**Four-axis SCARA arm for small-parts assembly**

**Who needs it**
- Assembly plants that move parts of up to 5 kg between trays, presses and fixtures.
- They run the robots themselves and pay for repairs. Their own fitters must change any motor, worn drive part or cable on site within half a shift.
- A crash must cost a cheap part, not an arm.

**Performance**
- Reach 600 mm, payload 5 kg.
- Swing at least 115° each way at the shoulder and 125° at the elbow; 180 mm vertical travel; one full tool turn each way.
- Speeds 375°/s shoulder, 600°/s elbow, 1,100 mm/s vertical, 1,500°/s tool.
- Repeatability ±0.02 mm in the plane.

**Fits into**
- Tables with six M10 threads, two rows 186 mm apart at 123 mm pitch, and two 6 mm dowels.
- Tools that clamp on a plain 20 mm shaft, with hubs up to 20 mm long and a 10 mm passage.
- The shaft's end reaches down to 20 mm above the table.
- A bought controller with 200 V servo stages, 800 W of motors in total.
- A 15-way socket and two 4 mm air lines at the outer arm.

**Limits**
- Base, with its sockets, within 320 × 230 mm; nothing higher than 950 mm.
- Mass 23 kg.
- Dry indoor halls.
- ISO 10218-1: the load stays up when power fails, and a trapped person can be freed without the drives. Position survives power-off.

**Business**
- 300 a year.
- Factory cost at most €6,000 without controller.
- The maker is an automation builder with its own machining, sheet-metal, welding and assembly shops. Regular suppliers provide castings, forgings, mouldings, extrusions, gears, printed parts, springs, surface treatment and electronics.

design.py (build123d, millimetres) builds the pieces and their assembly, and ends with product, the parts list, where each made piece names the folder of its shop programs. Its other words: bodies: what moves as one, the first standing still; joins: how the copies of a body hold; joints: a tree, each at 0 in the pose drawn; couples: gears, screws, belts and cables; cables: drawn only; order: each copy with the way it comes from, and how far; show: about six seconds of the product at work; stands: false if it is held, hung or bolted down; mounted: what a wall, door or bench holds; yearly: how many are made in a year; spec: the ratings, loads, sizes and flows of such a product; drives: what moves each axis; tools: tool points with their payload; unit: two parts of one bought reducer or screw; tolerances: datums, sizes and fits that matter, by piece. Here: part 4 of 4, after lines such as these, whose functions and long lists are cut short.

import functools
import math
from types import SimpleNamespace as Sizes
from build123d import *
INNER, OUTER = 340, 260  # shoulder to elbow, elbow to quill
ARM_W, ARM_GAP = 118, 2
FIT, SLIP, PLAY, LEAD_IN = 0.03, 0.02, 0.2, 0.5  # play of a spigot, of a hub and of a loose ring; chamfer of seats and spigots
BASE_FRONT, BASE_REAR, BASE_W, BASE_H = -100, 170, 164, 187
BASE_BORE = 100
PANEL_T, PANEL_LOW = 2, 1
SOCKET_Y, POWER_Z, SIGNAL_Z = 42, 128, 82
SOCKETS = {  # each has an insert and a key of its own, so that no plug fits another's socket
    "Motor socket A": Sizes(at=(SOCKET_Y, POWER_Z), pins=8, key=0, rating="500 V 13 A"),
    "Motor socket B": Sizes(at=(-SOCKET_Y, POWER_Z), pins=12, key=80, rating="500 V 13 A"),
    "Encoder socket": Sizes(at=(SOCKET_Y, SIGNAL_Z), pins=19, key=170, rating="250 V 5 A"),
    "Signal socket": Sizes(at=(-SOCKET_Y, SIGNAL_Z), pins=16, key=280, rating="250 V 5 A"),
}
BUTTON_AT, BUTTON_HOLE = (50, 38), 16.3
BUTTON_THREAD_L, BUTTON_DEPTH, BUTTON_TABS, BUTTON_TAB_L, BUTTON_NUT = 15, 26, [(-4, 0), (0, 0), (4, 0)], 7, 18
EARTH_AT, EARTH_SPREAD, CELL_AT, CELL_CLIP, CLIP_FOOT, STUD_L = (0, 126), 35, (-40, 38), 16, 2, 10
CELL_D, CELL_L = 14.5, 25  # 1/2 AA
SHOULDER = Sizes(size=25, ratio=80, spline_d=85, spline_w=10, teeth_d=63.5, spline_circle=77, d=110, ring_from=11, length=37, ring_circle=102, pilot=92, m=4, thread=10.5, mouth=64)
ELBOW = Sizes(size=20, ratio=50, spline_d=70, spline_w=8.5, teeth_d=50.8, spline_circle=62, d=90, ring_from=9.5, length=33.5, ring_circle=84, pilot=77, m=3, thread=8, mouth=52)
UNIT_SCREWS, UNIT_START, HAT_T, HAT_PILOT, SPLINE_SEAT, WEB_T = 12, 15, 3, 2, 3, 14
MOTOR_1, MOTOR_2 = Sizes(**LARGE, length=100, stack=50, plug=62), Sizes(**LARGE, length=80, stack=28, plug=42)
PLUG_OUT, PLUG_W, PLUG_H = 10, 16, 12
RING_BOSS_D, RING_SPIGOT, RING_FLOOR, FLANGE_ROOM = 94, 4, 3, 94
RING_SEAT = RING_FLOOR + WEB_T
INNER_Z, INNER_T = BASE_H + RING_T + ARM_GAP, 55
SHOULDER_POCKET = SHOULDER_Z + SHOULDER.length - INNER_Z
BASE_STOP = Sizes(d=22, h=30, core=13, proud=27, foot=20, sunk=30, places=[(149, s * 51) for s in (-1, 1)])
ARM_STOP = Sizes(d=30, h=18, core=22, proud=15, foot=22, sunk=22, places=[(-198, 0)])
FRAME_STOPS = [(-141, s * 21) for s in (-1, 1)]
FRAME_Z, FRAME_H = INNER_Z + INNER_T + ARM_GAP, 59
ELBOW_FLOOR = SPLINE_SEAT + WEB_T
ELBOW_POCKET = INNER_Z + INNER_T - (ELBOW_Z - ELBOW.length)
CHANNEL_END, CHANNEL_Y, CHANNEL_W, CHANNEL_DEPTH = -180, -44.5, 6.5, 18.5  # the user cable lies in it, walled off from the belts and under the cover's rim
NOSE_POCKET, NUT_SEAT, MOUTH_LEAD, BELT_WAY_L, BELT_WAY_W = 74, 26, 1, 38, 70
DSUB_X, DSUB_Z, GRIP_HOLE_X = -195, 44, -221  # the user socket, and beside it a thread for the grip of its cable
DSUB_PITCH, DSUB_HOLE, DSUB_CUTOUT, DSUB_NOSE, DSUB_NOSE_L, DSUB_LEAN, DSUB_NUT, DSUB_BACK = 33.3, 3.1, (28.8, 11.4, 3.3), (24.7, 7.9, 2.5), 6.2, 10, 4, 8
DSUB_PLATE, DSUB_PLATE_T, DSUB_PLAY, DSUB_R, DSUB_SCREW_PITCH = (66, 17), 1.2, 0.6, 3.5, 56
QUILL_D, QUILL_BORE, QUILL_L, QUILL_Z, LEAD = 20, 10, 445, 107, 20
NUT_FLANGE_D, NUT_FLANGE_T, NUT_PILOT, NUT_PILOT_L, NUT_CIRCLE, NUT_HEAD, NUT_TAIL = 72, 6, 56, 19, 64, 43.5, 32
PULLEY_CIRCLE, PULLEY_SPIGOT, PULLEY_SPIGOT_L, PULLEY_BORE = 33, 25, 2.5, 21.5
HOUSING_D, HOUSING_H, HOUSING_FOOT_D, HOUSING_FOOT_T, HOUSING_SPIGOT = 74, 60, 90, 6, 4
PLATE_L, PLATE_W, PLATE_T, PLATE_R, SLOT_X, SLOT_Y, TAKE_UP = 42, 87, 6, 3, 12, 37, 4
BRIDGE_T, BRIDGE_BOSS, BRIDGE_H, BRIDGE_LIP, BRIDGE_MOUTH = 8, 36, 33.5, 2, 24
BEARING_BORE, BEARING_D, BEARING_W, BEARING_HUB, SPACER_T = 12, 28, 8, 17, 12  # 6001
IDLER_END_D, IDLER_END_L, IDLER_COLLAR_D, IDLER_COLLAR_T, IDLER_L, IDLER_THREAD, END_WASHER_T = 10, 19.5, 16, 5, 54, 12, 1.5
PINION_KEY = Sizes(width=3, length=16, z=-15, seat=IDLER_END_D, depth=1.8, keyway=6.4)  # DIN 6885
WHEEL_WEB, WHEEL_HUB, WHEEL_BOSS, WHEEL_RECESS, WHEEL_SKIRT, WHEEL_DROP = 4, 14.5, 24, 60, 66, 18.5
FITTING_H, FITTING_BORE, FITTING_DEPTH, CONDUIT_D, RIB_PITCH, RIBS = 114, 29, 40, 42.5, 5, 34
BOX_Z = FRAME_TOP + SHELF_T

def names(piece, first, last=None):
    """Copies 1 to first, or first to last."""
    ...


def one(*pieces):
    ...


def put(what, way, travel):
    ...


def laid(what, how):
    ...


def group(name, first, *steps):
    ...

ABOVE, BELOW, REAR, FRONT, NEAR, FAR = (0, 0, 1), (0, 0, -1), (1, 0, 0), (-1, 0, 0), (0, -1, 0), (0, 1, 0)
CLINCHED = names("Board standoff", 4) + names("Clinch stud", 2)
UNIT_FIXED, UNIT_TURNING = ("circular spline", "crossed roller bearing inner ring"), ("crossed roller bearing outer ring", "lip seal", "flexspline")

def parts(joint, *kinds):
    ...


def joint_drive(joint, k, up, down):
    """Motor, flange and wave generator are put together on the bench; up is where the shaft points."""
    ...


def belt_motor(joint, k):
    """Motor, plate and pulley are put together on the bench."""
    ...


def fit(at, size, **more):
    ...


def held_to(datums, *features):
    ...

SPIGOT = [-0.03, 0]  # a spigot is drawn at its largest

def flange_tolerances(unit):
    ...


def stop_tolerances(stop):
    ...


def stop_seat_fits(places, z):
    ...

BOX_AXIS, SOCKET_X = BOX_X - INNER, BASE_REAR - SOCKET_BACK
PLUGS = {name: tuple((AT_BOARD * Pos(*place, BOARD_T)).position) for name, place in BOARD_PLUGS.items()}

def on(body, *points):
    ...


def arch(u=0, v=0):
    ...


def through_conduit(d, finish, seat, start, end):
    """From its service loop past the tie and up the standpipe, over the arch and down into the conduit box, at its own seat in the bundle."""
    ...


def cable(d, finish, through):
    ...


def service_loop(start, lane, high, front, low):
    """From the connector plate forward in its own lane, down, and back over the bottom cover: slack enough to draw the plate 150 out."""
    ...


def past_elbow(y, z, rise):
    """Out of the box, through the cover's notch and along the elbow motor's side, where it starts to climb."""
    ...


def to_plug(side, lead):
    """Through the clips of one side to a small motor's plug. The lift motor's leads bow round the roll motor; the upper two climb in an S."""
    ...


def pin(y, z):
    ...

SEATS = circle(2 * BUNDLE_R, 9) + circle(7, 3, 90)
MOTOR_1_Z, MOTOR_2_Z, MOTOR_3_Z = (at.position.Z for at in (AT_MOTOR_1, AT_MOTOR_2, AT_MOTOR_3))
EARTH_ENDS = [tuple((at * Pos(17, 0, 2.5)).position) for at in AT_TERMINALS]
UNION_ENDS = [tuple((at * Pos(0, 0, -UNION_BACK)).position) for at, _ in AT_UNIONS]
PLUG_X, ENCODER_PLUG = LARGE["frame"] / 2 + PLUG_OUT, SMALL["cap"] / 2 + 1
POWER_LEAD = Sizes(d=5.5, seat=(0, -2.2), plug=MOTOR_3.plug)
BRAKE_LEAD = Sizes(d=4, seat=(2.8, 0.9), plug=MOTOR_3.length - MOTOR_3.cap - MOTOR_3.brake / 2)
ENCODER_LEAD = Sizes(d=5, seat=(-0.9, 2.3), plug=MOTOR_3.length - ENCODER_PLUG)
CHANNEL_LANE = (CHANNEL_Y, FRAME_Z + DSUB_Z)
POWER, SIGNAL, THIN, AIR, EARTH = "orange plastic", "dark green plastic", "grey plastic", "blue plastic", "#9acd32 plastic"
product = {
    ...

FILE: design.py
    "drives": [  # the controller holds the shoulder and the elbow to their reducers' peak torques
        {"joint": "shoulder", "by": parts("Shoulder", "motor stator", "motor rotor"), "rated": 63, "peak": 137, "speed": 375},
        {"joint": "elbow", "by": parts("Elbow", "motor stator", "motor rotor"), "rated": 22, "peak": 56, "speed": 600},
        {"joint": "lift", "by": parts("Lift", "motor stator", "motor rotor"), "rated": 111, "peak": 338, "speed": 1100, "brake": True, "with": "roll"},
        {"joint": "roll", "by": parts("Roll", "motor stator", "motor rotor"), "rated": 3.5, "peak": 10, "speed": 1500, "brake": True},
    ],
    "tools": [{"on": "Quill-1", "at": [-INNER - OUTER, 0, QUILL_Z], "payload_kg": 5}],
    # Rails, all from the controller, whose two-channel stop circuit cuts the four servo stages and the brake output:
    #   200 V three-phase from each servo stage: shoulder 2.8 A (8.4 peak) and elbow 1.6 A (4.8) by Motor socket A,
    #     lift and roll 0.9 A (2.7) each by Motor socket B; 13 A pins, an earth pin in each socket, 4 x 0.75 mm2 with earth to each motor's plug.
    #   24 V 1 A for the release button alone, buffered by a 1.2 Ah battery beside the controller, and the brake output, a relay's contact, by Motor socket B to the board; either the output or the fused release button feeds the lift and roll brakes (0.3 A each).
    #   5 V 0.1 A and a serial pair for each of the four encoders, by the Encoder socket; the 3.6 V cell backs them up through the board.
    #   15 user cores, 24 V 1 A, from the Signal socket to the user socket; two air tubes from the connector plate to the conduit box.
    #   Earth from Motor socket B to a stud of its own on the connector plate, and on to one on the outer arm's shelf.
    # The cables lie loose in the conduit and are tied to a bracket on the base. Each has a loop between that tie and the connector plate,
    # so that the plate draws out with the cell and the board. In the outer arm the small motors' leads are clipped to posts,
    # and the user cable lies in the frame's channel; its cores fan out behind the socket, and their contacts are clicked in once it is laid.
    "cables": [
        cable(CONDUIT_D - 1, "#16181d plastic", arch()),  # the conduit's hollow arch, which swings freely and isn't fast to the inner arm
        cable(6, POWER, on("base", (pin(SOCKET_Y + 6, POWER_Z - 5), FRONT), ((120, 65, 78), BELOW), ((88, 63, 29), (-1, -0.3, 0)), ((53, 50, 73), ABOVE), ((61, 15, 120), (-0.4, -1, 0.2)),
                           ((PLUG_X, 0, MOTOR_1_Z - MOTOR_1.plug), FRONT))),
        cable(5, SIGNAL, on("base", (pin(SOCKET_Y + 7, SIGNAL_Z), FRONT), ((128, 68, 51), BELOW), ((84, 67, 11), (-1, -0.2, 0)), ((41, 48, 46), ABOVE), ((66, 23, 85), (0, -1, 0.4)),
                            ((PLUG_X, 0, MOTOR_1_Z - MOTOR_1.length + ENCODER_PLUG), FRONT))),
        through_conduit(5.5, POWER, SEATS[4], service_loop(pin(SOCKET_Y, POWER_Z + 5), 50, 131, 61, 35), [((PLUG_X - INNER, 0, MOTOR_2_Z + MOTOR_2.plug), FRONT)]),

        through_conduit(5, SIGNAL, SEATS[11], service_loop(pin(SOCKET_Y - 7, SIGNAL_Z), 37, 94, 61, 21),
                        [((-INNER + 59, -6, BOX_Z + 4), FRONT), ((PLUG_X - PLUG_OUT / 2 - INNER + 2, 0, MOTOR_2_Z + MOTOR_2.length - ENCODER_PLUG - PLUG_H / 2), ABOVE)]),
        through_conduit(POWER_LEAD.d, POWER, SEATS[7], service_loop(pin(4 - SOCKET_Y, POWER_Z + 5), -38, 132, 67, 8), [*past_elbow(-37, 335, 0.8), *to_plug(-1, POWER_LEAD)]),
        through_conduit(ENCODER_LEAD.d, SIGNAL, SEATS[0], service_loop(pin(SOCKET_Y - 3, SIGNAL_Z - 7), 32, 83, 78, 16), [*past_elbow(-34, 339, 1.4), *to_plug(-1, ENCODER_LEAD)]),
        through_conduit(BRAKE_LEAD.d, THIN, SEATS[8], service_loop(PLUGS["lift_brake"], -18, 71, 46, 8), [*past_elbow(-41, 342, 1), *to_plug(-1, BRAKE_LEAD)]),
        through_conduit(BRAKE_LEAD.d, THIN, SEATS[1], service_loop(PLUGS["roll_brake"], -28, 76, 64, 13), [*past_elbow(42, 342, 1), *to_plug(1, BRAKE_LEAD)]),
        through_conduit(POWER_LEAD.d, POWER, SEATS[10], service_loop(pin(-4 - SOCKET_Y, POWER_Z - 3), -42, 110, 72, 34), [*past_elbow(37, 334, 0.8), *to_plug(1, POWER_LEAD)]),
        through_conduit(ENCODER_LEAD.d, SIGNAL, SEATS[9], service_loop(pin(SOCKET_Y, SIGNAL_Z + 7), 54, 91, 66, 29), [*past_elbow(34, 338, 1.4), *to_plug(1, ENCODER_LEAD)]),
        through_conduit(6, THIN, SEATS[5], service_loop(pin(-SOCKET_Y, SIGNAL_Z), -61, 92, 51, 32),
                        [((54 - INNER, -29, 330), (-1, -0.4, -0.1)), ((15 - INNER, -38, 319), (-1, -0.2, -0.6)), ((-25 - INNER, *CHANNEL_LANE), FRONT), ((CHANNEL_END - INNER + 5, *CHANNEL_LANE), FRONT),
                         ((DSUB_X - INNER, DSUB_PLATE_T + DSUB_BACK + 3 - ARM_W / 2, FRAME_Z + DSUB_Z), FRONT)]),
        through_conduit(4, AIR, SEATS[2], service_loop(UNION_ENDS[0], 24, 71, 71, 16), [(UNION_ENDS[2], FAR)]),
        through_conduit(4, AIR, SEATS[3], [(UNION_ENDS[1], FRONT), *service_loop((122, -22, 106), -25, 111, 60, 28)], [(UNION_ENDS[3], FAR)]),
        through_conduit(3, EARTH, SEATS[6], [(EARTH_ENDS[1], (0, 0.6, -0.8)), *service_loop((151, 20, 99), 32, 114, 59, 39)],
                        [((BOX_AXIS - 18, -9, BOX_Z + 13), (-0.2, -0.6, -1)), (EARTH_ENDS[2], REAR)]),
        cable(3, EARTH, on("base", (pin(8 - SOCKET_Y, POWER_Z - 4), FRONT), ((117, -47, 110), BELOW), ((153, -26, 96), REAR), (EARTH_ENDS[0], (0, 0.6, 0.8)))),
        cable(4, THIN, on("base", (pin(-SOCKET_Y, POWER_Z - 8), FRONT), ((125, -27, 73), BELOW), (PLUGS["supply"], REAR))),
        cable(3, THIN, on("base", ((BASE_REAR + PANEL_T - BUTTON_DEPTH - BUTTON_TAB_L, *BUTTON_AT), FRONT), ((122, 29, 47), NEAR), (PLUGS["button"], REAR))),
        cable(2.5, "red plastic", on("base", ((BASE_REAR - CELL_D / 2 - 1, CELL_AT[0], CELL_AT[1] + CELL_L / 2), ABOVE), ((149, -38, 63), FRONT), ((134, -17, 37), (0, 1, -0.7)), (PLUGS["cell"], REAR))),
        cable(3, THIN, on("base", (PLUGS["encoders"], FRONT), ((135, 32, 53), (0, 0.5, 1)), (pin(SOCKET_Y + 6, SIGNAL_Z - 7), REAR))),
    ],
    "order": [
        {"put": ["Base-1"]},
        put("Shoulder ring-1", ABOVE, 10), put(names("Shoulder ring screw", 12), ABOVE, 30),
        put(names("Shoulder stop post", 2), ABOVE, 35), put(names("Shoulder stop screw", 2), REAR, 15), put(names("Shoulder buffer", 2), ABOVE, 30),
        group("inner arm", ["Inner arm-1"],
              put(parts("Shoulder", *UNIT_FIXED, *UNIT_TURNING), BELOW, 45), put(names("Shoulder output screw", 12), BELOW, 50),
              put(parts("Elbow", *UNIT_FIXED, *UNIT_TURNING), ABOVE, 40), put(names("Elbow output screw", 12), ABOVE, 40),
              put("Elbow stop sleeve-1", ABOVE, 25), put("Elbow stop screw-1", BELOW, 50), put("Elbow buffer-1", ABOVE, 20)),
        put("@inner arm", ABOVE, 30), put(names("Shoulder spline screw", 12), BELOW, 215),
        joint_drive("Shoulder", 1, ABOVE, BELOW), put("@Shoulder drive", BELOW, 230), put(names("Motor flange screw", 4), BELOW, 205),
        group("outer arm", ["Outer arm frame-1"], put(names("Elbow stop sleeve", 2, 3), BELOW, 25), put(names("Elbow stop screw", 2, 3), ABOVE, 50), put(names("Elbow buffer", 2, 3), BELOW, 20),
              put(names("Cable post", 4), ABOVE, 15)),
        put("@outer arm", ABOVE, 25), put(names("Elbow spline screw", 12), ABOVE, 70),
        joint_drive("Elbow", 2, BELOW, ABOVE), put("@Elbow drive", ABOVE, 80), put(names("Motor flange screw", 5, 8), ABOVE, 100),
        put("Joint cap O-ring-1", ABOVE, 10), put("Joint cap-1", ABOVE, 10), put(names("Joint cap screw", 4), ABOVE, 15), put("Hole plug-1", ABOVE, 10),
        put("Joint cap O-ring-2", BELOW, 10), put("Joint cap-2", BELOW, 10), put(names("Joint cap screw", 5, 8), BELOW, 15),
        put(one("Spline nut bearing ring", "Ball spline nut"), ABOVE, 90), put(names("Nut flange screw", 6), ABOVE, 50),
        put("Spline nut pulley-1", ABOVE, 30), put(names("Spline pulley screw", 4), ABOVE, 30),
        group("intermediate", ["Bearing bridge-1"],
              put(one("Bearing outer ring", "Bearing inner ring"), ABOVE, 40), put(one("Outer spacer", "Inner spacer"), ABOVE, 30),
              put(["Bearing outer ring-2", "Bearing inner ring-2"], ABOVE, 20), put("Bearing circlip-1", ABOVE, 10),
              put("Intermediate shaft-1", BELOW, 65), put("Inner spacer-2", ABOVE, 35), {"put": ["Intermediate key-1"], "path": [[3, 0, 0], [0, 0, 15]]},
              {"put": ["Intermediate pinion key-1"], "path": [[3, 0, 0], [0, 0, -25]]}, put("Intermediate pinion pulley-1", BELOW, 25),
              put("Intermediate washer-2", BELOW, 10), put("Intermediate end screw, thread lock-2", BELOW, 15)),
        put("@intermediate", ABOVE, 35), laid("Roll belt-1", "threaded"), put(names("Slot washer", 9, 12), ABOVE, 35), put(names("Bridge screw", 4), ABOVE, 50),
        put("Intermediate pulley-1", ABOVE, 40), put("Intermediate washer-1", ABOVE, 10), put("Intermediate end screw, thread lock-1", ABOVE, 15),
        # The screw nut gets its pulley, belt and housing on the bench, in plain view; only the quill then has to find the spline nut.
        group("quill", one("Quill", "Ball screw nut", "Screw nut bearing ring"), put("Screw nut pulley-1", BELOW, 255), put(names("Nut pulley screw", 4), BELOW, 260),
              laid("Lift belt-1", "threaded"), put("Nut housing-1", BELOW, 280), put("Stop cap-1", ABOVE, 175), put(names("Stop cap screw", 6), ABOVE, 180), put("Quill cushion-1", ABOVE, 135)),
        put("@quill", ABOVE, 280), put(names("Nut housing screw", 4), ABOVE, 120),
        group("stop cup", ["Stop cup-1"], put("Stop cup cushion-1", ABOVE, 15)), put("@stop cup", BELOW, 160), put(names("Stop cup screw", 3), BELOW, 30),
        put(names("Motor block", 4), ABOVE, 10),
        belt_motor("Lift", 1), put("@Lift drive", ABOVE, 40), belt_motor("Roll", 2), put("@Roll drive", ABOVE, 40), laid("Roll motor belt-1", "threaded"),
        put(names("Slot washer", 8), ABOVE, 25), put(names("Motor plate screw", 8), ABOVE, 110),
        put("Gusset-1", REAR, 10), put(names("Gusset screw", 2), REAR, 50), group("shelf", ["Shelf-1"], put("Clinch stud-3", BELOW, 15)),
        put("@shelf", ABOVE, 10), put(names("Shelf screw", 4), ABOVE, 20), put("Earth terminal-3", ABOVE, 10), put("Lock nut-3", ABOVE, 10),
        group("conduit box", ["Conduit box-1"], put(names("Harness standoff", 2), REAR, 25), put("Conduit fitting-2", ABOVE, 15), {"put": ["Fitting lock nut-1"], "path": [[0, 0, -14], [-70, 0, 0]]},
              put(names("Air union", 3, 4), FAR, 20), put(names("Air union nut", 3, 4), NEAR, 20), put("Harness plate-1", FRONT, 70), put(names("Harness plate screw", 2), FRONT, 70)),
        put("@conduit box", ABOVE, 15), put(names("Conduit box screw", 4), ABOVE, 70),
        group("standpipe", ["Standpipe flange-1"], put("Standpipe-1", ABOVE, 10)),
        put("@standpipe", ABOVE, 10), put(names("Standpipe screw", 4), ABOVE, 200), put("Standpipe seat-1", ABOVE, 10), put("Conduit fitting-1", ABOVE, 20),
        put(names("Corrugated conduit", 2), ABOVE, 45), put("Harness bracket-1", REAR, 25), put(names("Harness bracket screw", 2), REAR, 20),
        laid("Cable tie-2", "tied"), laid("Cable tie-1", "tied"),  # the harness is drawn in and plugged to the motors before it is tied
        put(names("Cable clip", 4), ABOVE, 90), put(names("Cable clip washer", 4), ABOVE, 90), put(names("Cable clip screw", 4), ABOVE, 90),
        group("user socket", ["Socket plate-1"], put("User socket-1", FAR, 10), put(names("User socket jack post", 2), NEAR, 15)),
        put("@user socket", NEAR, 15), put(names("Socket plate screw", 2), NEAR, 15),
        group("connector plate", ["Connector plate-1"], put(CLINCHED, REAR, 25),
              put(one(*SOCKETS) + names("Air union", 2) + parts("Brake release", "switch", "button"), REAR, 40),
              put("Release label-1", REAR, 10),
              put(names("Socket nut", 4) + names("Air union nut", 2) + one("Button nut"), FRONT, 40),
              put(one("Battery and brake board", "Earth terminal", "Battery clip"), FRONT, 25), put("Earth terminal-2", FRONT, 25), put("Encoder battery-1", BELOW, 25),
              put(names("Board screw", 4) + names("Lock nut", 2), FRONT, 30)),
        put("@connector plate", REAR, 60), put(names("Connector plate screw", 6), REAR, 15),
        put("Bottom cover-1", BELOW, 10), put(names("Bottom cover screw", 6), BELOW, 15),
        group("cover", ["Cover-1"], put("Guard ring-1", ABOVE, 10), put("Window plate-1", BELOW, 165), put(names("Window screw", 4), ABOVE, 15)),
        put("@cover", ABOVE, 240), put(names("Cover screw", 4), ABOVE, 180),
        put("Quill collar-1", ABOVE, 15), put("Quill circlip-2", ABOVE, 8), put("Collar screw-1", REAR, 30), put("Quill circlip-1", BELOW, 32),
    ],
    "show": [
        {"move": {"shoulder": 55, "elbow": 70, "lift": 90, "roll": -90}, "seconds": 1.1},
        {"move": {"lift": -90}, "seconds": 0.6},
        {"move": {"lift": 90}, "seconds": 0.6},
        {"move": {"shoulder": -80, "elbow": 95, "roll": 180}, "seconds": 1.4},
        {"move": {"lift": -90, "roll": 270}, "seconds": 0.7},
        {"move": {"lift": 90}, "seconds": 0.6},
        {"move": {"shoulder": 0, "elbow": 0, "lift": 0, "roll": 0}, "seconds": 1.1},
    ],
    "tolerances": {
        "Base": held_to([(-BASE_BORE / 2 - 10, 0, BASE_H)], fit((0, BASE_BORE / 2, BASE_H - 3), "H7"),
                        *[fit((x + BASE_STOP.foot / 2, y, BASE_H - 10), "H7") for x, y in BASE_STOP.places]),
        "Shoulder stop post": stop_tolerances(BASE_STOP),
        "Elbow stop sleeve": stop_tolerances(ARM_STOP),
        "Shoulder ring": held_to([(0, SHOULDER.spline_circle / 2, RING_SEAT), (0, SHOULDER.spline_d / 2, RING_SEAT + 1)], fit((0, SHOULDER.spline_d / 2, RING_SEAT + 1), "H7"),
                                 fit((0, SHOULDER.mouth / 2, RING_FLOOR + WEB_T / 2), "H7", position=0.03), fit((0, (BASE_BORE - FIT) / 2, -RING_SPIGOT / 2), SPIGOT)),
        "Shoulder motor flange": flange_tolerances(SHOULDER),
        "Elbow motor flange": flange_tolerances(ELBOW),
        "Inner arm": held_to([(0, -SHOULDER.ring_circle / 2, SHOULDER_POCKET)], fit((0, SHOULDER.pilot / 2, SHOULDER_POCKET + 1), "H7"),
                             fit((-INNER, ELBOW.pilot / 2, INNER_T - ELBOW_POCKET - 1), "H7", position=0.05), *stop_seat_fits(ARM_STOP.places, INNER_T - 10)),
        "Outer arm frame": held_to([(0, ELBOW.spline_circle / 2, SPLINE_SEAT)], fit((0, ELBOW.spline_d / 2, SPLINE_SEAT / 2), "H7"),
                                   fit((0, ELBOW.mouth / 2, ELBOW_FLOOR - WEB_T / 2), "H7", position=0.05), fit((-OUTER, NUT_PILOT / 2, NUT_SEAT / 2), "H7", position=0.05),
                                   fit((-OUTER - NOSE_POCKET / 2, 0, FRAME_H - 5), "H7", position=0.05), *stop_seat_fits(FRAME_STOPS, 10)),
        "Nut housing": held_to([(-HOUSING_FOOT_D / 2 + 2, 0, 0), ((FIT - NOSE_POCKET) / 2, 0, -HOUSING_SPIGOT / 2)], fit(((FIT - NOSE_POCKET) / 2, 0, -HOUSING_SPIGOT / 2), SPIGOT),
                               fit((-NUT_PILOT / 2, 0, HOUSING_H - 10), "H7", position=0.03)),
        "Screw nut pulley": held_to([(0, PULLEY_CIRCLE / 2, 0)], fit((0, (PULLEY_SPIGOT - FIT) / 2, -1), SPIGOT)),
        "Spline nut pulley": held_to([(0, PULLEY_CIRCLE / 2, 0)], fit((0, (NUT_HEAD + FIT) / 2, -5), "H8")),
        "Intermediate pulley": held_to([(0, IDLER_COLLAR_D / 2 - 1, 0)], fit((0, BEARING_BORE / 2, WHEEL_HUB / 2), "H7")),
        "Intermediate shaft": held_to([(IDLER_COLLAR_D / 2 - 1, 0, 0)], fit((0, BEARING_BORE / 2, BEARING_W / 2), "js5", ra=0.4), fit((0, (IDLER_END_D - SLIP) / 2, PINION_KEY.z), "js7")),
        "Bearing bridge": held_to([(0, PLATE_W / 3, 0)], fit((BEARING_D / 2, 0, BRIDGE_LIP + BEARING_W / 2), "H7", ra=0.8)),
    },
    "stands": False,
    "mounted": ["Base-1"],
    "spec": {"grams": 23000, "watts": 800},
}
